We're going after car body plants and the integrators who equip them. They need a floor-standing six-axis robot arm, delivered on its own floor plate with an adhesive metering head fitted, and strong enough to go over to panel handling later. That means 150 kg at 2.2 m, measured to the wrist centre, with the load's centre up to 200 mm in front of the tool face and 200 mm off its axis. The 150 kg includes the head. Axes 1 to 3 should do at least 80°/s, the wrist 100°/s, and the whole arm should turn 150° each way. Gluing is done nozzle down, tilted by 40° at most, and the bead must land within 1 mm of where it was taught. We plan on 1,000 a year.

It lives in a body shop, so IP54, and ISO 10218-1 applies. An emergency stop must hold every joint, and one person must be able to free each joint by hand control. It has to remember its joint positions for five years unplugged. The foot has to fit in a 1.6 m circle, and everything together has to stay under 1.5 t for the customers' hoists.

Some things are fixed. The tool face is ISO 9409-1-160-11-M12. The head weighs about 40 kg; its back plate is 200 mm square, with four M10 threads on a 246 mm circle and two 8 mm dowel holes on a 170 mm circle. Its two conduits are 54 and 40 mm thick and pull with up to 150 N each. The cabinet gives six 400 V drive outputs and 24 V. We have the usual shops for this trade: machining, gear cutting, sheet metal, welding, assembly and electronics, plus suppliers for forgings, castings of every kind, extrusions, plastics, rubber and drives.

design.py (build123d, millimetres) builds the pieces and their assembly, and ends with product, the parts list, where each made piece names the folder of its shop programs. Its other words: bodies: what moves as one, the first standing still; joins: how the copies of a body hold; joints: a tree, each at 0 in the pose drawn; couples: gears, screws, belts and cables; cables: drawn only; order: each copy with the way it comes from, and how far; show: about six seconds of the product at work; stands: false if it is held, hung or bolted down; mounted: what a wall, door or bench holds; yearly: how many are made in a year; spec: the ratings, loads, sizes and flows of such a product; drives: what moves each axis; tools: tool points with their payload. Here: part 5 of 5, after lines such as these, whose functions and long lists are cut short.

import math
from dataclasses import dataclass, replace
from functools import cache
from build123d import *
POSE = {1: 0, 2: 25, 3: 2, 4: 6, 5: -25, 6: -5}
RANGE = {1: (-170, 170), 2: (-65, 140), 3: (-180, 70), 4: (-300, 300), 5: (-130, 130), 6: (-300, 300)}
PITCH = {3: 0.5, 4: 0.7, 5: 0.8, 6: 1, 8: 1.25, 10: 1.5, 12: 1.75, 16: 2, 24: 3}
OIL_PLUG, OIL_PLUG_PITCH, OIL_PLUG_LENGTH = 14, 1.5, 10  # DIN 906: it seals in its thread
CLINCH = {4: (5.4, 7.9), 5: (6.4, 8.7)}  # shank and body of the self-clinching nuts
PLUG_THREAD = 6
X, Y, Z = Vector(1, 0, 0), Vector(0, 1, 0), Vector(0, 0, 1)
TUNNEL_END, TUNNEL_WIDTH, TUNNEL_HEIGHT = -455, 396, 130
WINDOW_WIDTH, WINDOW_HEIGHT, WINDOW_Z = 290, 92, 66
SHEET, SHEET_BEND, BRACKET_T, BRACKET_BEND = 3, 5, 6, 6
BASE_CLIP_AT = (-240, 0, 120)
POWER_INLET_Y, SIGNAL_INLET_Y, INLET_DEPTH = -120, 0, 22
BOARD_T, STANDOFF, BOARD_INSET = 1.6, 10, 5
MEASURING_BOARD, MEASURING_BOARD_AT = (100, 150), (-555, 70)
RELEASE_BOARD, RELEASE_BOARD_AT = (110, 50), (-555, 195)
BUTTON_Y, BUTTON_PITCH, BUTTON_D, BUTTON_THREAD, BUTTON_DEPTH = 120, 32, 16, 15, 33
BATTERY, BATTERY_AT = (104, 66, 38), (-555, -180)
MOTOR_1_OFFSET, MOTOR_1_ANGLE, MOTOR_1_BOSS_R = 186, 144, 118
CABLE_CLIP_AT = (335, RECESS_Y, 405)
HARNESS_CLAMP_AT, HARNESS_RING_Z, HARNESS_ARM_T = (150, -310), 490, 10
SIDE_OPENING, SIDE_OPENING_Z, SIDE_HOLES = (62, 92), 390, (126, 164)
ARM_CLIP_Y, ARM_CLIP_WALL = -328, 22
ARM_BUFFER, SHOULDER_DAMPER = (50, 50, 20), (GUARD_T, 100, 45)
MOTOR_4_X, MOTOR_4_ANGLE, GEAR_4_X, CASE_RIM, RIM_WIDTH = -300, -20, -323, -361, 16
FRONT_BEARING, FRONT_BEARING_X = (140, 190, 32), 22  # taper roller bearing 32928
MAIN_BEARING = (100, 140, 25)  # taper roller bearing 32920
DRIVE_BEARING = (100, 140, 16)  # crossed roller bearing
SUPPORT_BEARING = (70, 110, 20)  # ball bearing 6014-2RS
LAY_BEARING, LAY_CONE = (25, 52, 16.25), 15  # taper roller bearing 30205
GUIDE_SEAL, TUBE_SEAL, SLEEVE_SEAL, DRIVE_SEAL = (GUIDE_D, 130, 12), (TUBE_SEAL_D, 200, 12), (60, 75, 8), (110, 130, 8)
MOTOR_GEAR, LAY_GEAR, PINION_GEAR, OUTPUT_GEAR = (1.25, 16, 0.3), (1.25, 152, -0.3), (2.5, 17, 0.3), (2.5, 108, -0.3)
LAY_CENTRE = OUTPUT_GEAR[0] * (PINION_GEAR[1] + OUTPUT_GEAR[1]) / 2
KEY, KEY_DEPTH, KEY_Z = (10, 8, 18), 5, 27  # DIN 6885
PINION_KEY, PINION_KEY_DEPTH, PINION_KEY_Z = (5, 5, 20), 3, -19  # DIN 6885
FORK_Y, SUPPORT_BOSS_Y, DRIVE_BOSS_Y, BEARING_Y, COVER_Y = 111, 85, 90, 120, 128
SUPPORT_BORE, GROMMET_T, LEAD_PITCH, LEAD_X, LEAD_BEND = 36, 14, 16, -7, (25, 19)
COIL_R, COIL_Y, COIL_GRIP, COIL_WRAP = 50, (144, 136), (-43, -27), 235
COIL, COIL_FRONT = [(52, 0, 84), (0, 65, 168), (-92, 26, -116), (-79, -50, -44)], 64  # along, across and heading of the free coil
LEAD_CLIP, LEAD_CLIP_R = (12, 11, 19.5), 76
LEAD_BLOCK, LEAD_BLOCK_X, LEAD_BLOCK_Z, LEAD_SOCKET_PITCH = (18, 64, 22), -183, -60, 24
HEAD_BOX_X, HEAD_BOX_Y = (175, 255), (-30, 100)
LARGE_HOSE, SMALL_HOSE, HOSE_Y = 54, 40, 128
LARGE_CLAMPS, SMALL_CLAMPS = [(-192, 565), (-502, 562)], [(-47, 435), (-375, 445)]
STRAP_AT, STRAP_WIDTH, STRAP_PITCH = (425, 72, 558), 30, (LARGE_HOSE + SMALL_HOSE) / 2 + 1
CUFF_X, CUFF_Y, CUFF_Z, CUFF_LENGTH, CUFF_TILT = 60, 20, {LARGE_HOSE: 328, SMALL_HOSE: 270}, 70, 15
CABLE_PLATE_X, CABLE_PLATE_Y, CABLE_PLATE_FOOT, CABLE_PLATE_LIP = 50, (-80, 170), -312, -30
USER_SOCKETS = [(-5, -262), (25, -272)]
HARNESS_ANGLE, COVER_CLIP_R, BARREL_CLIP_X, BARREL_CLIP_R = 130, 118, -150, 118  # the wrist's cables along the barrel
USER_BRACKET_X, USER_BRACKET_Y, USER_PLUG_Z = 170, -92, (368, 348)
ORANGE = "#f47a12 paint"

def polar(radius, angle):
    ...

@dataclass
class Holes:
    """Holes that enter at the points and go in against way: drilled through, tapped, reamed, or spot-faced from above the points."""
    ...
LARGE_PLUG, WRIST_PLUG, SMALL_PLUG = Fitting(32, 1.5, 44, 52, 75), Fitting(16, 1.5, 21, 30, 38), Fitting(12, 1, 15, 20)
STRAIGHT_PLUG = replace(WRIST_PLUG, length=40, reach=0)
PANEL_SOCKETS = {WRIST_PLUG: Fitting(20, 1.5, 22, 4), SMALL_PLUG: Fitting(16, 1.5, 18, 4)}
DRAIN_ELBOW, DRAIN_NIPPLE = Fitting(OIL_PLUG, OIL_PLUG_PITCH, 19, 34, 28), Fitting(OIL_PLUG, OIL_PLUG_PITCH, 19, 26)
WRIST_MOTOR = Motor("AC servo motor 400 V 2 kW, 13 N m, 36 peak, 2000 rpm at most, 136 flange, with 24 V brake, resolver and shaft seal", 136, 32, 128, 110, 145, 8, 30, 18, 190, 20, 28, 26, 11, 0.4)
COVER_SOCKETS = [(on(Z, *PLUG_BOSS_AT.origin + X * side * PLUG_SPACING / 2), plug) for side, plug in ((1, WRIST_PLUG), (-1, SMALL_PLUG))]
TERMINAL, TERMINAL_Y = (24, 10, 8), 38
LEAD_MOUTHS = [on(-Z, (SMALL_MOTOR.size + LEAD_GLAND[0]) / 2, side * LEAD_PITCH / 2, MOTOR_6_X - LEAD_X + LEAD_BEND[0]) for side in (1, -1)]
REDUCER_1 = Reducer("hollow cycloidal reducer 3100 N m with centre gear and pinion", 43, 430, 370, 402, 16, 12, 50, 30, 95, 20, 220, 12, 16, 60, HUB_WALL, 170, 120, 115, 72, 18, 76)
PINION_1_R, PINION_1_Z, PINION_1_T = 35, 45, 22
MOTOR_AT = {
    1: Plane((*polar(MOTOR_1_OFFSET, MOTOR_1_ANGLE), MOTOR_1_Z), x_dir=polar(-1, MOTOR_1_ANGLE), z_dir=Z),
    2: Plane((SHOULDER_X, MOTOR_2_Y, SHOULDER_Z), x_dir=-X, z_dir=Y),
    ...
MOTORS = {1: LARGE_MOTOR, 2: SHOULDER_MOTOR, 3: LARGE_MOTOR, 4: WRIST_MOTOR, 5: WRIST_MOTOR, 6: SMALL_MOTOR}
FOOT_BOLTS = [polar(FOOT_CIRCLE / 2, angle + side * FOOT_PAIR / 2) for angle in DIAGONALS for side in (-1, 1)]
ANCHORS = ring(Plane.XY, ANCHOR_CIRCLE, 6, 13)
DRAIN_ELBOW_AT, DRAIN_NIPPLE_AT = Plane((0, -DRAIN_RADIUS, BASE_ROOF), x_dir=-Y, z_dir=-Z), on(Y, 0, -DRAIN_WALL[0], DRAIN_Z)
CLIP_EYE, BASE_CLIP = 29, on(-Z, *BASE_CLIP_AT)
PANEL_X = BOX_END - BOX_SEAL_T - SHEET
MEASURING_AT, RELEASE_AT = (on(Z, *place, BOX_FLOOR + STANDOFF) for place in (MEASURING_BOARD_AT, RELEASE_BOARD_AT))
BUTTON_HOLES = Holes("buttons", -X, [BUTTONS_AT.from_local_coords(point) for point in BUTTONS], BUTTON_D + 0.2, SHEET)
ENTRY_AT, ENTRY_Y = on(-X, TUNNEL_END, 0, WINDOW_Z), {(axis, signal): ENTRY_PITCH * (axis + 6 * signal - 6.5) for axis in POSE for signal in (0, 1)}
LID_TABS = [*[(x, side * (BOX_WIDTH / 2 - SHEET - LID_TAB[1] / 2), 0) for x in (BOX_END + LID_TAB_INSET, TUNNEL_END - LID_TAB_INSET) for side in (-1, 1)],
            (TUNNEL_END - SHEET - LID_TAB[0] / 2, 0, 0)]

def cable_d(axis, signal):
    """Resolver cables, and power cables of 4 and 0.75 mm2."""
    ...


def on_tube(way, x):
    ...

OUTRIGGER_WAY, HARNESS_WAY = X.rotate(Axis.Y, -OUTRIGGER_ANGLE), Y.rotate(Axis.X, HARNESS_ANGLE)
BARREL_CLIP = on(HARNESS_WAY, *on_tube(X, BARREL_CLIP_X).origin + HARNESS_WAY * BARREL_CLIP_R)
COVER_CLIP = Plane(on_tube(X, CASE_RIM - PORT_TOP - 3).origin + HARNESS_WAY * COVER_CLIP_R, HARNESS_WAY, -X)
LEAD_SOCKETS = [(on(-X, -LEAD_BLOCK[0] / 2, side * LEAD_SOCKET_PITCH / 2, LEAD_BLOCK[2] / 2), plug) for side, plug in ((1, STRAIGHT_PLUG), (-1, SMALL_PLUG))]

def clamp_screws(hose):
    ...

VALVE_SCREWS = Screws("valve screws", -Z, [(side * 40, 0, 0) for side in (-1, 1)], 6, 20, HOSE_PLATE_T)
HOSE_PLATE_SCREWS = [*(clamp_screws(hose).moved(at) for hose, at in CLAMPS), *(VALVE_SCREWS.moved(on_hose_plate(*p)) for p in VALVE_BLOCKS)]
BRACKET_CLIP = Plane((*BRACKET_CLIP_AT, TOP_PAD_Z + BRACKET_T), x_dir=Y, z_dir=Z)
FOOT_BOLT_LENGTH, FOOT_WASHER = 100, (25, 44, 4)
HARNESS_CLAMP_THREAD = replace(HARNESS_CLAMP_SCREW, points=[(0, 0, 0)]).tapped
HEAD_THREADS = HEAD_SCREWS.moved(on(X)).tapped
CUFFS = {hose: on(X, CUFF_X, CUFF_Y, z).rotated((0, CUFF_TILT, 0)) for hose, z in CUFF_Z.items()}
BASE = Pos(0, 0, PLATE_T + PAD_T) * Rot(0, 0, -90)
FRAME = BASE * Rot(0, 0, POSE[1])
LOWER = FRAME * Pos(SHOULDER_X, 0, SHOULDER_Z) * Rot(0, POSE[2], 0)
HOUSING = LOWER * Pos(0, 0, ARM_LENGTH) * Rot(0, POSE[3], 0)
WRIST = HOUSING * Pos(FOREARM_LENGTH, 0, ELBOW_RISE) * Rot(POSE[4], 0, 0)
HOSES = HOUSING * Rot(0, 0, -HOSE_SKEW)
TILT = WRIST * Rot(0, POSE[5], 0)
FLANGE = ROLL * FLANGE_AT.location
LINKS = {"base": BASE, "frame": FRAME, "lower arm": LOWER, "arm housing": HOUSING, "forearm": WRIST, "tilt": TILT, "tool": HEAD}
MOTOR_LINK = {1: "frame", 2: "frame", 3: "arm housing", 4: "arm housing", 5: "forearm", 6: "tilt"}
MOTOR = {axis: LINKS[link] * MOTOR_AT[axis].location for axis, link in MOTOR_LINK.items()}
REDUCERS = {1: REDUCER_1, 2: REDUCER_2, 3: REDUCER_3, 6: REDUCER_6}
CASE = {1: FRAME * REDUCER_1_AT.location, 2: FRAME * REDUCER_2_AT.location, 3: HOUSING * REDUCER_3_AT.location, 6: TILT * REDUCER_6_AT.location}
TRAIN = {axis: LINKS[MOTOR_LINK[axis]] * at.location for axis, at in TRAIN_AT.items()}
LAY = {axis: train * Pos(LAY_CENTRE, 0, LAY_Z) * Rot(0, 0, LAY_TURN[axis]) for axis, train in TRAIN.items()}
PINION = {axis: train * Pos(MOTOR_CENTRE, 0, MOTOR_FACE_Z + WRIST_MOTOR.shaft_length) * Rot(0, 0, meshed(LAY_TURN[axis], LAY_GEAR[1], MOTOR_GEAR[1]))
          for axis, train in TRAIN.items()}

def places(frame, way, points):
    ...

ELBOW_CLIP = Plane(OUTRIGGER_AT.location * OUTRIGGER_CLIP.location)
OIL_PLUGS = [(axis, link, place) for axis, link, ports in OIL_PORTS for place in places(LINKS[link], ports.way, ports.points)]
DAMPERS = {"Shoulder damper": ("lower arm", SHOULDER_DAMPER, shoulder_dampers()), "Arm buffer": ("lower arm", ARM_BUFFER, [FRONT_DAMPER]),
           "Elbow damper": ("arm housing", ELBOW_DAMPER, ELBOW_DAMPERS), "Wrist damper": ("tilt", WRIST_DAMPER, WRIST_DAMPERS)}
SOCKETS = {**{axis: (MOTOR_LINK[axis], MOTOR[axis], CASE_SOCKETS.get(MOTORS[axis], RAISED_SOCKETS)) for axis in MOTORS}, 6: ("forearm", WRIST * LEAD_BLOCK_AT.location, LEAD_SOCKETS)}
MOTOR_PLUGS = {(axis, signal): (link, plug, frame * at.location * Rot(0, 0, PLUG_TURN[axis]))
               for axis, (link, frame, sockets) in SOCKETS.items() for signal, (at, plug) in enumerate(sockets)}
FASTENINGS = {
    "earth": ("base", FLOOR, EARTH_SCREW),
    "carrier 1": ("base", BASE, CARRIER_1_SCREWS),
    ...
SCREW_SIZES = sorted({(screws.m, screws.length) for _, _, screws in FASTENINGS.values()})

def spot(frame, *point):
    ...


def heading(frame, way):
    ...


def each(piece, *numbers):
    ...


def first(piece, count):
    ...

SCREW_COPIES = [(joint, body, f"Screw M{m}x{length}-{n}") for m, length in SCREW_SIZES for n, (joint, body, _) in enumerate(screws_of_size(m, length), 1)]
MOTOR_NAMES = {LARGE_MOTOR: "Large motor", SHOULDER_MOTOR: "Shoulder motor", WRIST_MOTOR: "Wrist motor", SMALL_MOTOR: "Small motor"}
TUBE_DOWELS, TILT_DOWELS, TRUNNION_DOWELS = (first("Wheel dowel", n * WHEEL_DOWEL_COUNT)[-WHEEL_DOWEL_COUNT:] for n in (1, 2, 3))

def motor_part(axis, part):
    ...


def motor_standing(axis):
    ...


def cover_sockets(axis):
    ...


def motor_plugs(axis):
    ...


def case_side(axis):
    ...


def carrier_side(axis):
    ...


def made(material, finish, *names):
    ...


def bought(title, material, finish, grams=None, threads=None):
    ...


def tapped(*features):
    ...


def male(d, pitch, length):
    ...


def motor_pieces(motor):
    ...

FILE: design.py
def reducer_pieces(axis):
    reducer = REDUCERS[axis]
    grams, name = 1000 * reducer.kilograms, f"Reducer {axis}"
    return {f"{name} pin housing": bought(reducer.title, BEARING_STEEL, "blackened steel" if axis == 2 else ORANGE, 0.26 * grams),
            f"{name} carrier": bought(reducer.title, "alloy steel 42CrMo4", "blackened steel", 0.42 * grams, tapped(reducer.carrier_screws.tapped)),
            f"{name} main bearing": bought(reducer.title, BEARING_STEEL, "ground steel", 0.025 * grams),
            f"{name} disc": bought(reducer.title, BEARING_STEEL, "ground steel", 0.085 * grams),
            f"{name} crankshaft": bought(reducer.title, GEAR_STEEL, "ground steel", 0.03 * grams),
            f"{name} input gear": bought(reducer.title, GEAR_STEEL, "ground steel", 0.008 * grams),
            f"{name} seal": bought(reducer.title, "rubber FKM", "black rubber", 0.002 * grams),
            f"{name} O ring": bought(reducer.title, "rubber NBR", "black rubber", 8)}


def bearing_pieces(name, kind, size, grams, rings=("outer ring", "inner ring")):
    title, outer = f"{kind}, {size[0]} x {size[1]} x {size[2]}", 0.25 if "taper" in kind else 0.5
    return {f"{name} {part}": bought(title, BEARING_STEEL, "ground steel", share * grams) for part, share in zip(rings, (outer, 1 - outer))}


def screwed_in(fitting):
    return male(fitting.thread, fitting.pitch, PLUG_THREAD)


def socket_threads(plug):
    return screwed_in(PANEL_SOCKETS[plug]) + tapped(plug.socket(PANEL_SOCKETS[plug].mouth, PLUG_THREAD + 1))


BEARING_STEEL, GEAR_STEEL, GREY = "bearing steel 100Cr6", "case-hardening steel 16MnCr5", "#b4b8be paint"
GEAR_STEEL = "alloy steel 42CrMo4"
BUTTON_TITLE = "push button 16, momentary, changeover, 24 V 3 A, IP65"
# finish, grams and copies of each part of the metering head
HEAD_PARTS = {
    "Head doser": ("aluminium", 13000, 1), "Head drive": ("black paint", 2200, 1), "Head drive cap": ("#b5b5b0 paint", 600, 1),
    "Head junction box": ("#a5a8ae paint", 3500, 1), "Head upper box": ("#a5a8ae paint", 2500, 1),
    "Head main connector": ("#8c8d8c paint", 600, 1), "Head side connector": ("#9a9ca0 paint", 300, 2), "Head small connector": ("#b0b0a2 paint", 100, 2),
    "Head socket cap": ("black plastic", 5, 6), "Head round plug": ("black plastic", 20, 4), "Head manifold": ("#77756c paint", 5000, 1),
    "Head inlet block": ("aluminium", 600, 1), "Head inlet actuator": ("black plastic", 400, 1), "Head regulator": ("#d2b012 paint", 900, 1),
    "Head pressure cell": ("stainless steel", 300, 1), "Head gun mount": ("aluminium", 1100, 1), "Head pilot block": ("black plastic", 150, 1),
    "Head gun": ("aluminium", 1100, 1), "Head gun cap": ("black paint", 600, 1), "Head gun barrel": ("#8b7d4e paint", 1500, 1), "Head nozzle": ("#6b4526 paint", 400, 1),
    "Head conduit holder": ("black plastic", 500, 1), "Head gland": ("stainless steel", 60, 1),
}
HEAD_COPIES = [copy for name, (_, _, count) in HEAD_PARTS.items() for copy in first(name, count)]
SEALS = {"Guide tube seal": GUIDE_SEAL, "Tube seal": TUBE_SEAL, "Sleeve seal": SLEEVE_SEAL, "Drive seal": DRIVE_SEAL}
PIECES = {
    **made("ductile iron", ORANGE, "Base", "Frame", "Lower arm", "Arm housing", "Tube shaft", "Tilt housing"),
    **made("aluminium A356", ORANGE, "Wrist housing", "Axis 4 gear cover", "Axis 5 gear cover", "Wrist cover", *(f"{name} cover" for name in MOTOR_NAMES.values())),
    **made(GEAR_STEEL, "ground steel", "Output wheel", "Intermediate wheel", "Pinion shaft"),
    **{f"Axis {axis} pinion": {"folder": "motor_pinion", "material": GEAR_STEEL, "finish": "ground steel"} for axis in TRAIN},
    **made("alloy steel 42CrMo4", "blackened steel", "Drive trunnion", "Support trunnion", "Tool flange"),
    **made("steel C45", "blackened steel", "Guide sleeve", "Guide tube", "Cable sleeve", "Preload spacer"),
    **made("mild steel S235", "#303032 paint", "Floor plate"),
    **made("mild steel S235", "blackened steel", "Pad", "Clamp ring", "Support clamp ring"),
    **made("PA6", "black plastic", "Lead drum"),
    **made("mild steel S235", ORANGE, "Harness arm", "Harness outrigger", "Cable bracket"),
    **made("structural steel S355", ORANGE, "Cable hoop", "Stop pin"),
    **made("mild steel S235", GREY, "Lid tab", "Box bar", "Button guard"),
    **made("steel DC01", GREY, "Box wall", "Box floor", "Box lid", "Connector plate"),
    **made("mild steel S235", "#7d8283 paint", "Cable plate"),
    **made("aluminium 5052-H32", "aluminium", "Hose bracket"),
    **made("aluminium 6061-T6", "aluminium", "Flange adapter", "Carrier plate"),
    **made("rubber NBR", "black rubber", "Wrist gasket"),
    **made("foam", "black rubber", "Lid gasket", "Panel gasket"),
    **made("FR4", "green plastic", "Measurement board", "Brake release board"),
    **{name: piece for motor in MOTOR_NAMES for name, piece in motor_pieces(motor).items()},
    **{name: piece for axis in REDUCERS for name, piece in reducer_pieces(axis).items()},
    "Reducer 1 centre gear": bought(REDUCER_1.title, GEAR_STEEL, "ground steel", 9000),
    "Reducer 1 centre bearing": bought(REDUCER_1.title, BEARING_STEEL, "ground steel", 600),
    **bearing_pieces("Front bearing", "taper roller bearing 32928", FRONT_BEARING, 2550, ("cup", "cone")),
    **bearing_pieces("Wheel bearing", "taper roller bearing 32920", MAIN_BEARING, 1150, ("cup", "cone")),
    **bearing_pieces("Pinion bearing", "taper roller bearing ISO 355 3CC025 (30205)", LAY_BEARING, 150),
    **bearing_pieces("Drive bearing", "crossed roller bearing, preloaded", DRIVE_BEARING, 830),
    **bearing_pieces("Support bearing", "ball bearing 6014-2RS, greased for life", SUPPORT_BEARING, 600),
    **{name: bought("rotary shaft seal {} x {} x {}, type A, fkm".format(*size), "rubber FKM", "black rubber", 0.5 * size[0]) for name, size in SEALS.items()},

    **{name: bought("adhesive metering head with servo doser and gun", "aluminium 6061-T6", finish, grams, tapped(HEAD_THREADS) if name == "Head doser" else None)
       for name, (finish, grams, _) in HEAD_PARTS.items()},
    **{f"Screw M{m}x{length}": {"bought": f"ISO4762 M{m}x{length}", "finish": "blackened steel"} for m, length in SCREW_SIZES},
    "Foot bolt": {"bought": f"ISO4017 M24x{FOOT_BOLT_LENGTH}", "finish": "blackened steel"},
    "Foot washer": {"bought": "ISO7089 M24", "finish": "blackened steel"},
    "Cover dowel": {"bought": "ISO2338 6x16"},
    "Flange dowel": {"bought": "ISO2338 12x24"},
    "Pad dowel": {"bought": "ISO2338 12x40"},
    "Tool dowel": {"bought": "ISO2338 8x20"},
    "Wheel dowel": {"bought": "ISO2338 10x24"},
    **{f"Clinch nut M{m}": {"bought": f"CLINCH M{m}"} for m in CLINCH},
    "Preload shim": bought("shim ring DIN 988 42 x 52 x 1", "spring steel", "steel"),
    "Spigot O ring": bought("O ring 97 x 1.5, fkm, as fitted", "rubber FKM", "black rubber", 1),
    "Sleeve O ring": bought("O ring 57 x 1.5, fkm, as fitted", "rubber FKM", "black rubber", 1),
    "Guide tube O ring": bought("O ring 107 x 1.5, fkm, as fitted", "rubber FKM", "black rubber", 1),
    "Carrier O ring": bought("O ring 184 x 3, fkm, as fitted", "rubber FKM", "black rubber", 8),
    **{name: bought("parallel key DIN 6885 A {} x {} x {}".format(*size), "steel C45", "steel") for name, size in (("Key", KEY), ("Pinion key", PINION_KEY))},
    "Hole plug": bought("push-in plug for a 6.6 hole", "LDPE", "#f47a12 plastic"),
    "Drain elbow": bought("swivel elbow M14x1.5 for an oil hose of 8 bore", "brass C360", "brass", 70, screwed_in(DRAIN_ELBOW)),
    "Drain nipple": bought("nipple M14x1.5 for an oil hose of 8 bore", "brass C360", "brass", 40, screwed_in(DRAIN_NIPPLE)),
    "Index plate": bought("self-adhesive index plate 28 x 28", "aluminium 1050-H14", "aluminium"),
    "Floor anchor": bought("bonded floor anchor M20 with nut and washer", "bolt steel 23MnB4", "zinc steel"),
    "Earth lug": bought("ring terminal M8, 16 mm2", "copper", "zinc steel", 10),
    "Oil plug": bought("taper plug DIN 906 M14x1.5, coated with thread sealant", "mild steel S235", "zinc steel", 9, male(OIL_PLUG, OIL_PLUG_PITCH, OIL_PLUG_LENGTH)),  # drawn parallel
    "Power plug": bought("keyed angled motor plug M40, 4 pins 630 V 75 A and 4 signal pins", "zinc", "black paint", 400, screwed_in(LARGE_PLUG)),
    "Wrist power plug": bought("keyed angled motor plug M17, 4 pins 630 V 14 A and 5 signal pins", "brass C360", "brass", 70, screwed_in(WRIST_PLUG)),
    "Straight power plug": bought("keyed straight motor plug M17, 4 pins 630 V 14 A and 5 signal pins", "brass C360", "brass", 55, screwed_in(STRAIGHT_PLUG)),
    "Wrist power socket": bought("keyed sealed panel socket M17, 4 pins 630 V 14 A and 5 signal pins, with leads and header plug", "brass C360", "brass", 20, socket_threads(WRIST_PLUG)),
    "Resolver socket": bought("keyed sealed panel socket M12, 8 pins, 30 V 2 A, with leads and header plug", "brass C360", "brass", 15, socket_threads(SMALL_PLUG)),
    "Wrist motor terminal": bought(WRIST_MOTOR.title, "PA6-GF30 V0", "black plastic", 5),
    "Small plug": bought("keyed round resolver plug M12, 8 pins, 30 V 2 A", "brass C360", "brass", 20, screwed_in(SMALL_PLUG)),
    "User plug": bought("keyed round bulkhead plug M12, 60 V 4 A", "brass C360", "brass", 20, screwed_in(SMALL_PLUG)),
    "Lead socket block": bought("connector holder with an M17 and an M12 socket", "PA6-GF30", "black plastic", 60, tapped(*(plug.socket(at) for at, plug in LEAD_SOCKETS))),
    "Lead grommet": bought("split grommet 36 for two cables", "rubber NBR", "black rubber"),
    "Lead clip": bought("twin cable clip for 8 and 6, screwed", "PA6", "black plastic"),
    "Cable entry grommet": bought("split cable entry grommet 272 x 50 for twelve cables, IP54, with strain relief", "rubber EPDM", "black rubber"),
    "Brake button body": bought(BUTTON_TITLE, "stainless steel 304", "stainless steel", 14, male(BUTTON_D, 1, BUTTON_THREAD)),
    "Brake button cap": bought(BUTTON_TITLE, "stainless steel 304", "stainless steel", 2),
    "Brake button nut": bought("panel nut M16x1", "brass C360", "zinc steel", 3, tapped(Holes("thread", Z, [(0, 0, 0)], BUTTON_D, 3, "tapped", 1))),
    "Power inlet": bought("modular panel connector with gasket, 1000 V: 10 contacts of 70 A, 12 of 16 A, 24 signal contacts and earth", "aluminium A380", "#8c8d8c paint", 700),
    "Signal inlet": bought("panel connector with gasket, 12 pins, 60 V 5 A", "aluminium A380", "#8c8d8c paint", 80),
    "Standoff": bought("board spacer M3 x 10, tapped through", "brass C360", "brass", 2,
                       [{"male": False, "d": 3, "pitch": PITCH[3], "from": [0, 0, STANDOFF], "to": [0, 0, 0]}]),
    "Battery": bought("lithium primary battery pack 10.8 V 17 Ah, three D cells with fuse, in its holder", "ABS", "black plastic", 340),
    **{name: bought("polyurethane stop buffer {} x {} x {} on a steel foot".format(*size), "TPU", "black rubber" if size is ARM_BUFFER else ORANGE)
       for name, (_, size, _) in DAMPERS.items()},
    "Conduit strap": bought("hook-and-loop cable strap 30 wide", "PA6", "#d8453c plastic"),
    "Harness clamp": bought("harness clamp 50 on a post", "PA6-GF30", ORANGE, 150, tapped(HARNESS_CLAMP_THREAD)),
    "Cable clip": bought("cable clip 50 x 40 with strap, screwed", "PA6-GF30", "#45474a plastic", 30),
    "Large conduit clamp": bought("sliding conduit clamp 54", "PA6-GF30", "black plastic", 280, tapped(clamp_screws(LARGE_HOSE).tapped)),
    "Small conduit clamp": bought("sliding conduit clamp 40", "aluminium A380", "aluminium", 300, tapped(clamp_screws(SMALL_HOSE).tapped)),
    "Valve terminal": bought("air distributor block, five ways", "PA6-GF30", "black plastic", 500, tapped(VALVE_SCREWS.tapped)),  # its air lines are left off
}

# ---------------------------------------------------------------- bodies, joints and drives
# Discs, crankshafts, rolling elements and brake discs move inside their bought units; here each rides on one link
BODIES = {
    "base": ["Floor plate-1", "Base-1", *carrier_side(1)],
    "frame": ["Frame-1", "Stop pin-1", "Guide tube seal-1", "Cable hoop-1", "Harness arm-1", "Harness clamp-1", "Cable clip-2", "Reducer 1 centre bearing-1", *case_side(1), *case_side(2)],
    "lower arm": ["Lower arm-1", "Cable clip-3", *carrier_side(2), *carrier_side(3)],
    "arm housing": ["Arm housing-1", "Axis 4 gear cover-1", "Front bearing cup-1", "Wheel bearing cup-1", "Tube seal-1", "Sleeve seal-1", *case_side(3),
                    "Hose bracket-1", *first("Large conduit clamp", 2), *first("Small conduit clamp", 2), *first("Valve terminal", 2), "Conduit strap-1",
                    "Cable plate-1", "Cable bracket-1", *first("User plug", 4), "Harness outrigger-1", *each("Cable clip", 4, 5, 6, 7)],
    "forearm": ["Tube shaft-1", "Front bearing cone-1", "Wheel bearing cone-1", "Preload spacer-1", "Output wheel-1", "Cable sleeve-1", "Wrist housing-1",
                "Axis 5 gear cover-1", "Wrist gasket-1", "Wrist cover-1", "Drive bearing outer ring-1", "Support bearing outer ring-1", "Drive seal-1", "Clamp ring-1",
                "Lead socket block-1", *first("Lead clip", 2), "Support clamp ring-1", "Sleeve O ring-1", *TUBE_DOWELS],
    "tilt": ["Tilt housing-1", "Drive trunnion-1", "Support trunnion-1", "Drive bearing inner ring-1", "Support bearing inner ring-1", "Output wheel-2", *case_side(6),
             "Spigot O ring-1", "Preload spacer-2", "Lead grommet-1", "Lead drum-1", "Index plate-1", *TILT_DOWELS, *TRUNNION_DOWELS],
    "tool": ["Tool flange-1", "Flange dowel-1", *first("Tool dowel", 5), "Flange adapter-1", "Carrier plate-1", *carrier_side(6), *HEAD_COPIES],
    "centre gear": ["Reducer 1 centre gear-1"],
    **{f"rotor {axis}": [motor_part(axis, "rotor"), f"Reducer {axis} input gear-1"] for axis in REDUCERS},
    **{f"rotor {axis}": [motor_part(axis, "rotor"), f"Axis {axis} pinion-1", f"Pinion key-{axis - 3}"] for axis in TRAIN},
    **{f"pinion shaft {n + 3}": [f"Pinion shaft-{n}", f"Key-{n}", f"Intermediate wheel-{n}", *each("Pinion bearing inner ring", 2 * n - 1, 2 * n)] for n in (1, 2)},
}
for number, link in MOTOR_LINK.items():
    BODIES[link] += [*motor_standing(number), motor_part(number, "cover"), *cover_sockets(number)]
    BODIES[SOCKETS[number][0]] += motor_plugs(number)
for number in (1, 2):
    BODIES[MOTOR_LINK[number + 3]].append(f"Preload shim-{number}")
    for piece_name in ("Pinion bearing outer ring", "Cover dowel"):
        BODIES[MOTOR_LINK[number + 3]] += each(piece_name, 2 * number - 1, 2 * number)
for piece_name, (link, _, damper_seats) in DAMPERS.items():
    BODIES[link] += first(piece_name, len(damper_seats))
for number, (_, link, _) in enumerate(OIL_PLUGS, 1):
    BODIES[link].append(f"Oil plug-{number}")
for _, link, screw_copy in SCREW_COPIES:
    BODIES[link].append(screw_copy)


def hinge(name, fixed, moving, frame, way):
    return {"name": name, "type": "hinge", "on": fixed, "moves": moving, "at": spot(frame, 0, 0, 0), "axis": heading(frame, way)}


CHAIN = list(LINKS)
# Just beyond their ranges axis 1 meets its stop pin, and axes 2, 3 and 5 their dampers; the controller alone ends axes 4 and 6.
# The ranges are the bare robot's; with this head and its conduits the controller keeps the nozzle within 45 degrees of plumb
JOINTS = [
    *[{**hinge(f"axis {axis}", CHAIN[axis - 1], CHAIN[axis], LINKS[CHAIN[axis]], way), "range": [end - POSE[axis] for end in RANGE[axis]]}
      for axis, way in enumerate((Z, Y, Y, X, Y, X), 1)],
    hinge("centre gear", "frame", "centre gear", CASE[1], Z),
    *[hinge(f"pinion shaft {axis}", MOTOR_LINK[axis], f"pinion shaft {axis}", TRAIN[axis] * Pos(LAY_CENTRE, 0, 0), -Z) for axis in TRAIN],
    *[hinge(f"rotor {axis}", link, f"rotor {axis}", MOTOR[axis], Z) for axis, link in MOTOR_LINK.items()],
]
CENTRE_RATIO = (MOTOR_1_OFFSET - PINION_1_R) / PINION_1_R
COUPLES = [
    {"follows": "centre gear", "drive": "axis 1", "ratio": -REDUCER_1.ratio, "between": ["Reducer 1 centre gear-1", "Reducer 1 carrier-1"], "unit": True},
    {"follows": "rotor 1", "drive": "centre gear", "ratio": -CENTRE_RATIO, "between": ["Reducer 1 input gear-1", "Reducer 1 centre gear-1"], "unit": True},
    *[{"follows": f"rotor {axis}", "drive": f"axis {axis}", "ratio": sign * REDUCERS[axis].ratio,
       "between": [f"Reducer {axis} input gear-1", f"Reducer {axis} carrier-1"], "unit": True} for axis, sign in ((2, 1), (3, -1), (6, -1))],
    *[{"follows": f"pinion shaft {n + 3}", "drive": f"axis {n + 3}", "ratio": -OUTPUT_GEAR[1] / PINION_GEAR[1], "between": [f"Pinion shaft-{n}", f"Output wheel-{n}"]} for n in (1, 2)],
    *[{"follows": f"rotor {n + 3}", "drive": f"pinion shaft {n + 3}", "ratio": -LAY_GEAR[1] / MOTOR_GEAR[1], "between": [f"Axis {n + 3} pinion-1", f"Intermediate wheel-{n}"]} for n in (1, 2)],
]
# Rated and peak torque at the joint, and speed. Rated is the lesser of the reducer's rating and motor x ratio x 0.9 (spur gears 0.96).
# The 150 kg of payload include the head.
RATINGS = {1: (3100, 7800, 100), 2: (8400, 17500, 90), 3: (4900, 12000, 90), 4: (740, 1900, 150), 5: (740, 1900, 120), 6: (410, 1000, 190)}
# Seals, grommets, plugs, dowels and clinch nuts are tight by their tolerance or knurl, and are drawn at nominal size
PRESSED = [
    *[(nut, "Connector plate-1") for nut in first("Clinch nut M4", 10)], *[(copy, "Box wall-1") for copy in (*first("Clinch nut M5", 4), "Cable entry grommet-1")],
    *[(dowel, "Floor plate-1") for dowel in first("Pad dowel", 8)], *[(copy, "Base-1") for copy in ("Guide tube-1", *first("Hole plug", 10))], ("Guide tube seal-1", "Frame-1"),
    *zip(first("Pinion bearing outer ring", 4), ("Arm housing-1", "Axis 4 gear cover-1", "Wrist housing-1", "Axis 5 gear cover-1")),
    ("Front bearing cup-1", "Arm housing-1"), ("Wheel bearing cup-1", "Arm housing-1"), ("Tube seal-1", "Arm housing-1"), ("Sleeve seal-1", "Axis 4 gear cover-1"),
    ("Front bearing cone-1", "Tube shaft-1"), ("Wheel bearing cone-1", "Tube shaft-1"), ("Cable sleeve-1", "Output wheel-1"),
    *[(copy, "Wrist housing-1") for copy in ("Drive bearing outer ring-1", "Support bearing outer ring-1", "Drive seal-1", *each("Cover dowel", 3, 4))],
    *[(copy, "Arm housing-1") for copy in each("Cover dowel", 1, 2)],
    *[(dowel, seat) for dowels, seat in ((TUBE_DOWELS, "Tube shaft-1"), (TILT_DOWELS, "Tilt housing-1"), (TRUNNION_DOWELS, "Drive trunnion-1")) for dowel in dowels],
    ("Drive bearing inner ring-1", "Drive trunnion-1"), ("Lead grommet-1", "Support trunnion-1"), ("Flange dowel-1", "Tool flange-1"),
    *zip(first("Tool dowel", 5), ("Reducer 6 carrier-1", *2 * ["Flange adapter-1"], *2 * ["Carrier plate-1"])),
    *[(copy, f"Pinion shaft-{n}") for n in (1, 2) for copy in (f"Intermediate wheel-{n}", *each("Pinion bearing inner ring", 2 * n - 1, 2 * n))],
    *[(f"Axis {axis} pinion-1", motor_part(axis, "rotor")) for axis in TRAIN],
    *[(f"Reducer {axis} input gear-1", motor_part(axis, "rotor")) for axis in REDUCERS],
]


# ---------------------------------------------------------------- order of assembly
def put(names, frame=None, way=Z, travel=60):
    names = [names] if isinstance(names, str) else names
    return {"put": names} if frame is None else {"put": names, "from": heading(frame, way), "travel": travel}


def screw_in(*joints):
    return [put([copy for owner, _, copy in SCREW_COPIES if owner == joint], FASTENINGS[joint][1], FASTENINGS[joint][2].way, FASTENINGS[joint][2].length + 5) for joint in joints]


def put_from_side(names, frame, where, travel, aside):
    """Each comes in sideways, toward the frame's z axis, and then goes along its own axis into its place."""
    steps = []
    for name, place in zip(names, where):
        x, y, _ = (frame.inverse() * place).position
        steps.append({"put": [name], "path": [heading(place, Z * travel), heading(frame, Vector(x, y).normalized() * aside)]})
    return steps


def screw_in_from_side(joint):
    _, frame, screws = FASTENINGS[joint]
    return put_from_side([copy for owner, _, copy in SCREW_COPIES if owner == joint], frame, places(frame, screws.way, screws.heads), screws.length + 2, 400)


def group(name, steps, frame, way, travel):
    return [{"group": name, "steps": steps}, put(f"@{name}", frame, way, travel)]


def fit_reducer(axis):
    parts = case_side(axis) + carrier_side(axis) + (["Reducer 1 centre gear-1", "Reducer 1 centre bearing-1"] if axis == 1 else [])
    return [put(parts, CASE[axis], -Z, 200), *screw_in(f"case {axis}")]


def fit_motor(axis):
    if axis in TRAIN:
        keyed = [put(f"Axis {axis} pinion-1"), put(f"Pinion key-{axis - 3}", PINION[axis], X, 20)]
        pinion = [*group(f"pinion {axis}", keyed, MOTOR[axis], -Z, 60), *screw_in(f"pinion {axis}")]
        cover = group(f"motor cover {axis}", [put(motor_part(axis, "cover")), put(cover_sockets(axis), MOTOR[axis])], MOTOR[axis], Z, 60)
    else:
        pinion, cover = [put(f"Reducer {axis} input gear-1", MOTOR[axis], -Z)], [put(motor_part(axis, "cover"), MOTOR[axis])]
    bench = [put([*motor_standing(axis), motor_part(axis, "rotor")]), *pinion, *cover, *screw_in(f"motor cover {axis}")]
    return [*group(f"motor {axis}", bench, MOTOR[axis], Z, 350), *screw_in(f"motor {axis}")]


def plug_in(axis):
    return put(motor_plugs(axis), MOTOR_PLUGS[axis, 0][2], Z, 20)


def fill(*axes):
    """The drain plug goes in, then the oil, then the filler plug."""
    return [put(f"Oil plug-{n}", place, Z, 15) for n, (axis, _, place) in enumerate(OIL_PLUGS, 1) if axis in axes]


def fit_dampers(name):
    link, _, seats = DAMPERS[name]
    return [step for copy, at in zip(first(name, len(seats)), seats) for step in (put(copy, LINKS[link], at.z_dir, 20), *screw_in(copy))]


def fit_pinion_shaft(axis):
    n, frame = axis - 3, LAY[axis]
    bench = [put(f"Pinion shaft-{n}"), put(f"Key-{n}", frame, X, 20), put(f"Intermediate wheel-{n}", frame, -Z), put(f"Pinion bearing inner ring-{2 * n - 1}", frame, -Z)]
    return [put(f"Pinion bearing outer ring-{2 * n - 1}", frame), *group(f"pinion shaft {axis}", bench, frame, Z, 120)]


def fit_gear_cover(axis, *seals):
    """The pinion shaft's second cone overlaps the output wheel, and goes on after it, warmed to 110 C. The shim is chosen from the depths, measured from the joint."""
    n, frame = axis - 3, TRAIN[axis]
    inserts = [f"Preload shim-{n}", f"Pinion bearing outer ring-{2 * n}", *seals]
    bench = [put(f"Axis {axis} gear cover-1"), *[put(copy, frame, -Z, 80) for copy in inserts]]
    return [put(f"Pinion bearing inner ring-{2 * n}", frame), put(each("Cover dowel", 2 * n - 1, 2 * n), frame),
            *group(f"gear cover {axis}", bench, frame, Z, 80), *screw_in(f"gear cover {axis}")]


def both_rings(bearing):
    return [f"{bearing} inner ring-1", f"{bearing} outer ring-1"]


BASE_UNIT = [
    put("Base-1"), put(first("Hole plug", 10), BASE), put("Guide tube O ring-1", BASE), put("Guide tube-1", BASE), put("Carrier O ring-1", BASE, Z, 260),
    put("Cable clip-1", BASE, -Z, 130), *screw_in("clip 1"),
]
PEDESTAL = [
    put("Frame-1"), put("Guide tube seal-1", FRAME), *fit_reducer(1), put("Stop pin-1", FRAME, -Z, 100), *screw_in("stop pin"),
    *group("base", BASE_UNIT, BASE, -Z, 300), *screw_in("carrier 1"), put("Drain elbow-1", BASE, -Z, 140), put("Drain nipple-1", BASE, Y, 20),
]
CONNECTION_BOX = [
    put("Box floor-1"), put("Box wall-1", BASE), put(first("Box bar", 2), BASE, -X), put(first("Lid tab", len(LID_TABS)), BASE), put(first("Clinch nut M5", 4), BASE, X, 10),
    put("Cable entry grommet-1", BASE, X, 20), put(first("Standoff", 8), BASE, Z, 150), *screw_in("measuring 2", "release 2"),
]
CONNECTOR_PANEL = [
    put("Connector plate-1"), put(first("Clinch nut M4", 10), BASE, X, 10), put(["Power inlet-1", "Signal inlet-1"], BASE, -X), *screw_in("inlet 1", "inlet 2"),
    *[put([f"Brake button body-{axis}", f"Brake button cap-{axis}"], BASE, -X) for axis in POSE], put(first("Brake button nut", 6), BASE, X),
    put("Button guard-1", BASE, -X), *screw_in("button guard"),
]
UPPER_ARM = [
    put("Arm housing-1"), *fit_dampers("Elbow damper"), put("Wheel bearing cup-1", HOUSING, -X, 80), put("Front bearing cup-1", HOUSING, X),
    put("Front bearing cone-1", HOUSING, X), put("Tube seal-1", HOUSING, X),
    *group("tube shaft", [put("Tube shaft-1"), put(TUBE_DOWELS, HOUSING, -X)], HOUSING, X, 600),
    put("Wheel bearing cone-1", HOUSING, -X, 80), put("Preload spacer-1", HOUSING, -X), *fit_pinion_shaft(4),
    *group("wheel 4", [put("Output wheel-1"), put("Cable sleeve-1", HOUSING, -X), put("Sleeve O ring-1", HOUSING, X)], HOUSING, -X, 80),
    *screw_in("wheel 4"), *fit_gear_cover(4, "Sleeve seal-1"),
    *fit_motor(4), *fit_reducer(3), *fit_motor(3), *fill(3, 4), plug_in(3), plug_in(4),
]
# The leads of motor 6 are fed out through the trunnion's bore first; they lie flat in the pocket's groove, and are drawn on as the motor goes in.
TILT_UNIT = [put("Tilt housing-1"), *fit_dampers("Wrist damper"), *fit_reducer(6), *fit_motor(6), *fill(6)]
WRIST_UNIT = [
    put("Wrist housing-1"), put(both_rings("Support bearing"), WRIST, Y), put("Support clamp ring-1", WRIST, Y), *screw_in("support clamp ring"),
    *group("tilt housing", TILT_UNIT, WRIST, X, 320), put(TILT_DOWELS, WRIST, -Y, 100),
    put("Support trunnion-1", WRIST, Y), *screw_in("support trunnion"), put("Lead grommet-1", WRIST, Y), put("Lead socket block-1", WRIST, Y), *screw_in("lead block"),
    put("Lead drum-1", WRIST, Y), put(first("Lead clip", 2), WRIST, Y), *screw_in("lead drum", "lead clip 1", "lead clip 2"),
    *[put(part, WRIST, -Y, 100) for part in ("Spigot O ring-1", "Drive trunnion-1", "Drive seal-1", both_rings("Drive bearing"), "Clamp ring-1")], *screw_in("clamp ring"),
    put(TRUNNION_DOWELS, WRIST, -Y), put("Preload spacer-2", WRIST, -Y), *fit_pinion_shaft(5), put("Output wheel-2", WRIST, -Y, 80), *screw_in("drive trunnion"),
    *fit_gear_cover(5), *fit_motor(5), *fill(5),
]
HOSE_CARRIER = [
    put("Hose bracket-1"), put([*first("Large conduit clamp", 2), *first("Small conduit clamp", 2), *first("Valve terminal", 2)], HOSES, Y),
    *screw_in(*(f"hose plate {k + 1}" for k in range(len(HOSE_PLATE_SCREWS)))),
]
ORDER = [
    put("Floor plate-1"), put(first("Floor anchor", len(ANCHORS)), BASE), put("Earth lug-1", BASE), *screw_in("earth"),
    put(first("Pad dowel", 8), BASE), put(first("Pad", 4), BASE), put(first("Guide sleeve", 2), BASE),
    *group("pedestal", PEDESTAL, BASE, Z, 100),
    *put_from_side(first("Foot washer", 8) + first("Foot bolt", 8), BASE, 2 * places(BASE, Z, FOOT_BOLTS), FOOT_BOLT_LENGTH + 10, 500),
    *group("connection box", CONNECTION_BOX, BASE, -X, 60), *screw_in("box"), put("Earth lug-2", BASE, -X, 220), *screw_in("box earth"),
    put(["Measurement board-1", "Brake release board-1", "Battery-1"], BASE, Z, 150), *screw_in("measuring 1", "release 1", "battery"),
    put("Panel gasket-1", BASE, -X), *group("connector panel", CONNECTOR_PANEL, BASE, -X, 60), *screw_in("panel", "bars"),
    put("Lid gasket-1", BASE), put("Box lid-1", BASE), *screw_in("lid"),
    *fit_motor(1), *fit_reducer(2), *fit_motor(2), *fill(1, 2), plug_in(1), plug_in(2), put("Cable hoop-1", FRAME),
    put("Cable clip-2", FRAME, Y), *screw_in("hoop", "clip 2"),
    *group("harness arm", [put("Harness arm-1"), put("Harness clamp-1", FRAME), *screw_in("harness clamp")], FRAME, Z, 30), *screw_in("harness arm"),
    *group("lower arm", [put("Lower arm-1"), *fit_dampers("Shoulder damper"), *fit_dampers("Arm buffer"), put("Cable clip-3", LOWER, Y, 200), *screw_in("clip 3")], LOWER, -Y, 120),
    *screw_in("carrier 2"),
    *group("upper arm", UPPER_ARM, HOUSING, Y, 140), *screw_in("carrier 3"),
    *group("wrist", WRIST_UNIT, WRIST, X, 60), *screw_in_from_side("wrist"), plug_in(5), plug_in(6),
    put("Wrist gasket-1", WRIST, Y), put("Wrist cover-1", WRIST, Y), *screw_in("wrist cover"),
    put("Tool dowel-1", FLANGE), put("Tool flange-1", FLANGE), *screw_in("carrier 6"), put("Index plate-1", TILT, Y),
    put("Cable plate-1", HOUSING, -Z), *screw_in("cable plate"), put("Cable bracket-1", HOUSING), *screw_in("cable bracket"),
    put("Cable clip-4", HOUSING), put("Cable clip-5", HOUSING, -X), put("Cable clip-6", HOUSING, HARNESS_WAY), *screw_in("clip 4", "clip 5", "clip 6"),
    put("Harness outrigger-1", HOUSING, OUTRIGGER_WAY), *screw_in("outrigger"), put("Cable clip-7", HOUSING, -Y), *screw_in("clip 7"),
    put(each("User plug", 1, 2), HOUSING, X, 20), put(each("User plug", 3, 4), HOUSING, Y, 20),
    *group("hose carrier", HOSE_CARRIER, HOUSING, Z, 80), *screw_in("hose bracket"),
    put("Flange dowel-1", FLANGE), put("Flange adapter-1", FLANGE), *screw_in("adapter"),
    put(each("Tool dowel", 2, 3), FLANGE), put("Carrier plate-1", FLANGE), *screw_in("carrier plate"), put(each("Tool dowel", 4, 5), FLANGE),
    put(HEAD_COPIES, FLANGE), *screw_in_from_side("head"), {"put": ["Conduit strap-1"], "in_place": "tied"},
]


# ---------------------------------------------------------------- cables
def via(link, *points):
    """Points of a cable's way in a link's frame: (x, y, z), or with the direction there, (x, y, z, dx, dy, dz)."""
    return [[link, spot(LINKS[link], *p[:3]), *([heading(LINKS[link], Vector(p[3:]).normalized())] if len(p) > 3 else [])] for p in points]


def cable(d, finish, *stretches):
    through = [list(point) for stretch in stretches for point in stretch]
    for k, point in enumerate(through):
        if len(point) == 2:
            here = Vector(point[1])
            ways = [(here - Vector(p[1])).normalized() for p in through[max(k - 1, 0):k]] + [(Vector(p[1]) - here).normalized() for p in through[k + 1:k + 2]]
            point.append([round(v, 4) for v in sum(ways, Vector()).normalized()])
    return {"d": d, "finish": finish, "through": through}


def quarter(link, corner, way, toward, radius):
    """A cable's bend round a square corner."""
    centre = Vector(corner) + (toward - way) * radius
    return via(link, *[(*centre + (way * s - toward * c) * radius, *way * c + toward * s) for c, s in (polar(1, angle) for angle in (0, 30, 60, 90))])


def end_in(link, frame):
    """A cable's last point: it runs into a mouth that looks along the frame's z."""
    return [[link, spot(frame, 0, 0, 0), heading(frame, -Z)]]


def plug_end(axis, signal):
    link, plug, frame = MOTOR_PLUGS[axis, signal]
    return end_in(link, frame * plug.mouth.location)


def board_end(x, y):
    """In an upright socket of the brake release board."""
    return end_in("base", BASE * RELEASE_AT.location * Pos(x, y, 8))


def through_clip(at, place, way=1):
    """Along the x of a clip on the arm housing, at a place in its eye."""
    across, height = place
    return via("arm housing", *[(*at.from_local_coords((way * step, across, CLIP_EYE + height)), *at.x_dir * way) for step in (-15, 15)])


def motor_cable(axis, signal):
    """The power cable (phases, earth, brake, thermistor) or the resolver cable of one motor.
    The clips' straps, the ties in the wrist and the sleeve round the bundle are left off"""
    u, v = polar(30, 60 * axis + 30 * signal + 45)  # its place in the guide tube
    a, b = polar(17 if signal else 13, 90 * axis + 45 * signal)  # in the bundle along the lower arm
    side = 1 - 2 * signal
    if signal:
        start = via("base", (MEASURING_BOARD_AT[0] + RESOLVER_SOCKET_X, MEASURING_BOARD_AT[1] + RESOLVER_SOCKETS[axis - 1], MEASURING_AT.origin.Z + 8, 0, 0, 1))
    else:
        start = via("base", (INLET_BACK, POWER_INLET_Y + 18 * (axis - 3), WINDOW_Z, 1, 0, 0))
    start += via("base", *[(TUNNEL_END + step, ENTRY_Y[axis, signal], WINDOW_Z, 1, 0, 0) for step in (-8, 12)])
    across, height = (6.5 * (axis - 3.5), 14) if signal else (16.5 * (axis - 2), -8.5) if axis < 4 else (10 * (axis - 5), 5)  # in the base's clip
    start += via("base", *[(BASE_CLIP_AT[0] + step, across, BASE_CLIP_AT[2] - CLIP_EYE + height, 1, 0, 0) for step in (-18, 18)])
    rise = via("base", (u - 80, v, 62 - u / 2, 1, 0, 0), (u, v, 140 - u / 2, 0, 0, 1)) + via("frame", (u, v, 400, 0, 0, 1))
    if axis == 1:
        way = via("frame", (-8, -24, 585, 0, 0, 1)) if signal else []
    elif axis == 2:
        x, y, z = CABLE_CLIP_AT[0], CABLE_CLIP_AT[1] + 30, CABLE_CLIP_AT[2] + 8 * side
        way = via("frame", (u + 40, v + 25, 485 + 8 * side), (68, 110, 505 + 8 * side), (135, 215, 470 + 8 * side), (240, y + 6, z + 8), (x, y, z, 1, 0.25, 0),
                  (392, 280, z + 10), (320, 355 + 30 * signal, 475))
        way += via("frame", (185, 393, 620)) if signal else []
    else:
        way = via("frame", (30 + 0.9 * a, -110 + 0.4 * a, 492 + b), (HARNESS_CLAMP_AT[0] + 0.57 * a, HARNESS_CLAMP_AT[1] + 0.82 * a, HARNESS_RING_Z + b, 0.82, -0.57, 0))
        way += via("lower arm", (-b, -305 + a, -50, 0, 0.35, 1), (-b, -265 + a, 170, 0, 0, 1), (-b, ARM_CLIP_Y + CLIP_EYE + a, SIDE_OPENING_Z, 0, 0, 1))
        # From here to the outrigger the bundle hangs free, and crosses axis 3 in a bight that the joint turns without drawing on it
        p, q = ELBOW_BUNDLE[axis, signal]
        way += via("lower arm", (p - 10, -318 - q, 780, -0.1, -0.3, 1), (p - 45, -372 - q, 895 - q / 2, -0.2, -0.6, 0.8), (0.9 * p - 38, -445 - q, 962 - p / 2 - q / 2, 0.4, -0.6, 0.65))
        way += via("arm housing", (35 + 0.6 * p, -482 - q, 28 - 0.8 * p, *OUTRIGGER_WAY)) + through_clip(ELBOW_CLIP, (-p, q))
        if axis < 5:
            way += via("arm housing", (204 + p, -390 - q, 222 + q / 2, 0.1, 0.6, 0.8), (208 + p, -214, 332 + q, -0.2, 1, 0.33), (116 + p, -106 + 0.7 * p, 354 + q, -0.8, 0.6, 0))
            way += through_clip(BRACKET_CLIP, (-p, q - 8))
            if axis == 3:
                way += via("arm housing", (85 + p, 125, 300), (128, 156, 60)) if signal else via("arm housing", (102, 118, 230, 0, 0.1, -1))
            else:
                way += via("arm housing", (85 + p, 145, 305 - a), (100 - b, 200 - a, 195))
                way += via("arm housing", (10, 235, 100)) if signal else via("arm housing", (55, 230, 65), (-20, 235, 8, -1, 0, 0))
        else:
            way += via("arm housing", (192 + p, -375, 165 - p / 2, 0.1, 0.85, 0.5), (200 + p, -236, 269, 0, 0.8, 0.6), (120 + p / 2, -128 + 0.8 * p, 326, -1, 0.25, 0))
            way += through_clip(BARREL_CLIP, (p, 0), -1)
            way += via("arm housing", (*BARREL_CLIP.from_local_coords((CASE_RIM - BARREL_CLIP_X, p, 66)), -1, 0, 0)) + through_clip(COVER_CLIP, (p, 8), -1)
            way += via("arm housing", (*COVER_CLIP.from_local_coords((-65, p, 52)), *-HARNESS_WAY), (*on_tube(X, -413).origin + COVER_CLIP.y_dir * p, 1, 0, 0))
            corner = 1 if axis == 5 else -1  # it passes above or below motor 5
            way += via("forearm", (-560, 7 * signal, p, 1, 0, 0), (-400, 25 + 10 * signal, (36 - 12 * signal) * corner))
            gap = Vector(-322, 95, 46 * corner) if signal else Vector(-313, 92, 63 * corner)
            way += via("forearm", (*gap, 0.1, 1, 0))
            if axis == 5 and signal:
                mouth = (WRIST.inverse() * MOTOR_PLUGS[5, 1][2] * SMALL_PLUG.mouth.offset(LEAD_BEND[1]).location).position
                knee = Vector(gap.X, mouth.Y, gap.Z)
                over = (mouth - knee).normalized()
                way += quarter("forearm", knee, Y, over, LEAD_BEND[1]) + quarter("forearm", mouth, over, -Y, LEAD_BEND[1])[:-1]
    return cable(cable_d(axis, signal), "#f08a3c rubber" if axis < 3 else "black rubber", start, rise, way, plug_end(axis, signal))


def motor_6_lead(signal):
    """From the motor's gland through the support trunnion onto the drum. From there to the first clip 420 lie in a free coil, which winds and unwinds
    with axis 5 at a radius of 45 or more; the outer turn lies still, and ends in the socket."""
    v, y, bend = (1 - 2 * signal) * LEAD_PITCH / 2, COIL_Y[signal], LEAD_BEND[signal]
    mouth, socket = MOTOR_AT[6].from_local_coords(LEAD_MOUTHS[signal].origin), LEAD_SOCKETS[signal][0].origin.Y - LEAD_BLOCK_Z

    def coiled(link, *points):
        return via(link, *[(u, y, -w, polar(1, angle)[0], 0, -polar(1, angle)[1]) for u, w, angle in points])

    return cable(cable_d(6, signal), "black rubber",
                 via("tilt", (*mouth, 1, 0, 0)), quarter("tilt", (LEAD_X, mouth.Y, -v), X, Y, LEAD_BEND[0])[1:], quarter("tilt", (LEAD_X, y, -v), Y, Z, bend),
                 quarter("tilt", (LEAD_X, y, 2 * bend - v), Z, X, bend)[1:], coiled("tilt", *[(*polar(COIL_R, angle), angle + 90) for angle in COIL_GRIP]),
                 coiled("forearm", *COIL, *[(step, -LEAD_CLIP_R, 0) for step in (-7, 7)], (COIL_FRONT, 0, 90),
                        *[(step, LEAD_CLIP_R, 180) for step in (7, -7, -110)]),
                 via("forearm", (LEAD_BLOCK_X + LEAD_BLOCK[0] / 2, COVER_Y + LEAD_BLOCK[2] / 2, -socket, -1, 0, 0)))


def socket_leads(axis, signal):
    """The cores from a socket in the cover to the motor's header. They lie flat side by side, in a loop that lets the cover be lifted to unplug them."""
    side, (x, y, z), level = 1 - 2 * signal, COVER_SOCKETS[signal][0].origin, WRIST_MOTOR.length + TERMINAL[2] / 2 + 1
    way = [((x, y, z - PLUG_THREAD), -Z), ((x + side * 15, y, level), X * side), ((x + side * 32, y + 15, level), Y), ((x + side * 16, y + 31, level), -X * side),
           ((x, TERMINAL_Y - TERMINAL[1] / 2, level), Y)]
    return cable(2.5 - signal, "black plastic", [[MOTOR_LINK[axis], spot(MOTOR[axis], *point), heading(MOTOR[axis], toward)] for point, toward in way])


def button_cable(point, socket_x):
    """Three cores from a brake button's tabs to the board."""
    _, y, z = point
    return cable(4, "black rubber", via("base", (PANEL_X + BUTTON_DEPTH, y, z, 1, 0, 0)), board_end(socket_x, BUTTON_SOCKET_Y))


def user_cable(k, finish):
    """A spare line for the user's signals, from bulkhead to bulkhead; this head doesn't need it."""
    (y, z), top = USER_SOCKETS[k], USER_PLUG_Z[k]
    return cable(12, finish, via("arm housing", (CABLE_PLATE_X + SMALL_PLUG.length, y, z, 1, 0, 0), (130, y + 70, z + 25), (135, 165 + 14 * k, -127), (150 + 14 * k, 245, 44),
                                 (170, 275 - 14 * k, 190), (170, 210 - 10 * k, top - 62), (USER_BRACKET_X, 89, top - 10),
                                 (USER_BRACKET_X, USER_BRACKET_Y + BRACKET_T + SMALL_PLUG.length, top, 0, -1, 0)))


def clamped(rise, clamps):
    """A conduit's way up behind the hose bracket and through its clamps."""
    return [*(["arm housing", spot(HOSES, *point)] for point in rise),
            *(["arm housing", spot(HOSES, x + step, HOSE_Y, z), heading(HOSES, X)] for x, z in reversed(clamps) for step in (-22, 22))]


def to_head(hose, drop):
    """A conduit's way through the strap and on into its cuff."""
    (x, y, z), cuff = STRAP_AT, CUFFS[hose].offset(-CUFF_LENGTH)
    return via("arm housing", *[(x + side * STRAP_WIDTH / 2, y, z - drop, 1, 0, 0) for side in (-1, 1)]) + via("tool", (-150, 0, 408 - drop), (*cuff.origin, *cuff.z_dir))


INLET_BACK = PANEL_X + INLET_DEPTH
# Each cable's place in the outrigger's clip, across and above its middle
ELBOW_BUNDLE = {(3, 0): (4, 4), (3, 1): (16, 2), (4, 0): (-9, 2), (4, 1): (-17, 2), (5, 0): (5, -10), (5, 1): (13, -10), (6, 0): (-4, -10), (6, 1): (-12, -10)}
RESOLVER_SOCKET_X, RESOLVER_SOCKETS = 40, [22 * (k - 2.5) for k in range(6)]
BUTTON_SOCKETS, BUTTON_SOCKET_Y, BRAKE_SUPPLY_AT, BRAKE_COILS_AT = [15 * (k - 2.5) for k in range(6)], -13, (-28, 16), (12, 16)

# Supply, all from the controller's cabinet:
#   six drive outputs, 400 V three-phase, through the power inlet and the power cables, each limited and fused by its drive:
#   23 A lasting (motor 2: 27 A) and 60 A for a second to motors 1 to 3, 4.5 and 12 A to motors 4 and 5, 3 and 8 A to motor 6;
#   earth from the power inlet to its own screw in the base, and in each power cable to the motor;
#   24 V 3.3 A to open the brakes, fused at 6 A and switched by the drives' two contactors, through the power inlet, the brake release board
#   and the resting contact of each button, and on in the power cables to each coil, whose other end lies on 0 V;
#   24 V 1 A, a supply of its own, to the buttons' working contacts: it opens one brake while its button is held;
#   24 V 0.5 A through the signal inlet to the measurement board, which reads each resolver by its signal cable and answers on RS-485;
#   the 10.8 V battery feeds only the board's processor and its pulse reader, 0.15 mA, and keeps the turn counts for ten years.
#   The emergency stop opens both contactors: the drives go dead and all brakes close.
#   The metering head has its own supply, through the small conduit; the large one carries the adhesive hose.
# Both conduits slide in their clamps, and draw the length that the wrist needs from the loops behind the arm.
# They begin at the pump cabinet and the floor lead at the cell's earth bar, which are left out: their ends stand fast with the base
CABLES = [
    *[motor_cable(axis, signal) for axis in MOTORS for signal in (0, 1)],
    *[motor_6_lead(signal) for signal in (0, 1)],
    *[socket_leads(axis, signal) for axis in TRAIN for signal in (0, 1)],
    cable(6, "black rubber", via("base", (INLET_BACK, SIGNAL_INLET_Y, WINDOW_Z, 1, 0, 0), (-598, 35, WINDOW_Z, 0, 1, 0), (-598, 70, MEASURING_AT.origin.Z + 8, 0, 0, -1))),
    *[cable(6, "black rubber", via("base", (INLET_BACK, POWER_INLET_Y - x, WINDOW_Z + 28, 1, 0, 0), *[(RELEASE_BOARD_AT[0] + x, run, 106, 0, 1, 0) for run in (-30, 150)]), board_end(x, y))
      for x, y in (BRAKE_SUPPLY_AT, BRAKE_COILS_AT)],
    *[button_cable(point, x) for point, x in zip(BUTTON_HOLES.points, BUTTON_SOCKETS)],
    cable(12, "black rubber", via("base", (*DRAIN_ELBOW_AT.from_local_coords(DRAIN_ELBOW.mouth.origin), 0, -1, 0)), end_in("base", BASE * DRAIN_NIPPLE_AT.location * DRAIN_NIPPLE.mouth.location)),
    *[cable(2, finish, via("base", (BATTERY_AT[0] + 8 * pole, BATTERY_AT[1] + BATTERY[1] / 2, 24, 0, 1, 0), (MEASURING_BOARD_AT[0] + 1.25 * pole, -2, MEASURING_AT.origin.Z + 5, 0, 1, 0)))
      for pole, finish in ((-1, "red plastic"), (1, "black plastic"))],
    cable(5, "#b9c22e plastic", via("base", (INLET_BACK, POWER_INLET_Y - 42, WINDOW_Z + 14, 1, 0, 0), (-485, -212, WINDOW_Z, 1, 0, 0), (TUNNEL_END - SHEET - 4, -187, WINDOW_Z, 0, 1, 0))),
    cable(6, "#b9c22e plastic", via("base", (131, -622, -36, 0.9, -0.42, 0), (230, -648, -45), (415, -569, -61), (639, -626, -61), (776, -720, -61))),
    user_cable(0, "#f08a3c rubber"),
    user_cable(1, "black rubber"),
    cable(LARGE_HOSE, "black rubber", via("base", (-108, 745, 1655), (-46, 775, 1578), (-135, 640, 1490), (-144, 430, 1560), (-94, 280, 1704)),
          clamped([(-660, 150, 45), (-645, 105, 280), (-632, 116, 455)], LARGE_CLAMPS),
          via("arm housing", (109, 105, 547)), to_head(LARGE_HOSE, 0)),
    cable(SMALL_HOSE, "black rubber", via("base", (-55, 715, 1515), (-70, 630, 1420), (-30, 495, 1497), (28, 330, 1613)),
          clamped([(-555, 200, 5), (-520, 152, 245), (-478, 132, 392)], SMALL_CLAMPS),
          via("arm housing", (117, 105, 410), (260, 76, 445)), to_head(SMALL_HOSE, STRAP_PITCH)),
    # From the conduit holder the adhesive hose goes on to the manifold, and the head's supply to its junction box
    cable(20, "black rubber", via("tool", (62, CUFF_Y - 38, 325, 0, -1, 0), (110, -85, 230, 0.2, 0, -1), (120, -85, -200, 0, 0, -1), (120, -12, -280, 0, 1, 0))),
    cable(10, "black rubber", via("tool", (62, CUFF_Y - 38, 255, 0, -1, 0), (105, -50, 215, 1, 0, -0.6), (HEAD_BOX_X[0], -18, 190, 1, 0.3, 0))),
    *[cable(d, finish, via("tool", (x, 160, 249, 0, 0, 1), (x - 45, 150, top), (85, 150, top - 8), (reach, 150, 238), (70, 140, 180), (115, 80, 168, 0.3, -1, 0)))
      for d, finish, x, top, reach in ((14, "#9a9ca0 rubber", 190, 305, 50), (12, "#6f7074 rubber", 208, 290, 68))],
    *[cable(7, finish, via("tool", (203, 170, 132, 0, 0, -1), (170, 165, z - 30), (110, 150, z), (45, 135, z + 28), (78, 70, z + 45, 1, -0.4, 0)))
      for finish, z in (("#c8c8cc rubber", 136), ("#8d6a80 rubber", 148))],
    cable(6, "#9a9ca0 rubber", via("tool", (200, 204, 82, 0, 1, 0), (175, 228, 20), (160, 210, -90), (190, 175, -125), (269, 130, -128), (340, 85, -85), (345, 64, -25), (307, 64, 5, -1, 0, 0))),
    *[cable(5, "#55565a rubber", via("tool", (307, 64, z, 1, 0, 0), (332, 55, z - 35), (300, 45, -160), (266, 40, -192, -1, 0, 0))) for z in (-55, -85)],
    cable(7, "#3c3c40 rubber", via("tool", (240, -30, 90, 0, -1, 0), (275, -58, 50), (300, -55, -50), (285, -10, -125), (230, 20, -172, -0.5, 0, -1))),
    *[cable(7, finish, via("tool", (222, -82, z, 0, -1, 0), (250, -108, z - 50), (245, -85, 255), (225, -30, z - 175, 0, 1, 0))) for finish, z in (("#3c3c40 rubber", 395), ("#6d4a66 rubber", 378))],
    cable(6, "#3f7fd6 plastic", via("tool", (240, -10, -124, 0, 0, -1), (262, -5, -215), (268, 25, -258), (244, 40, -266, -1, 0, 0))),
    cable(7, "#9a9ca0 rubber", via("tool", (87, 135, -358, 1, 0.3, 0), (170, 165, -298), (235, 130, -310), (240, 112, -385), (204, 112, -415, -1, 0, 0))),
    cable(8, "black rubber", via("tool", (155, 135, -452, 0, 0, -1), (152, 135, -540), (125, 135, -600), (92, 135, -625, -1, 0, -0.4))),
]

ROBOT_GRAMS, STAND_GRAMS, TOOL_GRAMS = 900_000, 310_000, 55_000
product = {
    "name": "Six-axis industrial robot, 150 kg, with adhesive metering head",
    "yearly": 1000,
    "pieces": PIECES,
    "bodies": BODIES,
    "joins": [*[[a, b, "press"] for a, b in PRESSED], *[[copy, "Box wall-1", "weld"] for copy in ("Box floor-1", *first("Lid tab", len(LID_TABS)), *first("Box bar", 2))],
              ["Box bar-1", "Box floor-1", "weld"], ["Index plate-1", "Reducer 6 pin housing-1", "glue"]],
    "joints": JOINTS,
    "couples": COUPLES,
    "drives": [{"joint": f"axis {axis}", "by": [motor_part(axis, "stator"), motor_part(axis, "rotor")], "rated": rated, "peak": peak, "speed": speed, "brake": True}
               for axis, (rated, peak, speed) in RATINGS.items()],
    "tools": [{"on": "Tool flange-1", "at": spot(FLANGE, 0, 0, 0), "payload_kg": 150}],
    "cables": CABLES,
    "order": ORDER,
    "show": [
        {"move": {"axis 1": -86, "axis 2": 8, "axis 3": 6, "axis 5": -14}, "seconds": 1.5},
        {"move": {"axis 1": -30, "axis 2": 24, "axis 3": -16, "axis 5": -8}, "seconds": 1.1},
        {"move": {"axis 1": 30, "axis 2": 12, "axis 3": 2, "axis 4": 25, "axis 5": -16, "axis 6": -35}, "seconds": 1.1},
        {"move": {"axis 1": 86, "axis 2": 20, "axis 3": -10, "axis 4": -25, "axis 5": -12, "axis 6": 35}, "seconds": 1.1},
        {"move": {"axis 1": 55, "axis 2": -12, "axis 3": -18, "axis 4": 0, "axis 5": 30, "axis 6": 0}, "seconds": 1},
        {"move": {f"axis {axis}": 0 for axis in POSE}, "seconds": 1.2},
    ],
    "stands": False,
    "mounted": ["Floor plate-1", *first("Floor anchor", len(ANCHORS))],
    "spec": {"grams": ROBOT_GRAMS + STAND_GRAMS + TOOL_GRAMS},
}
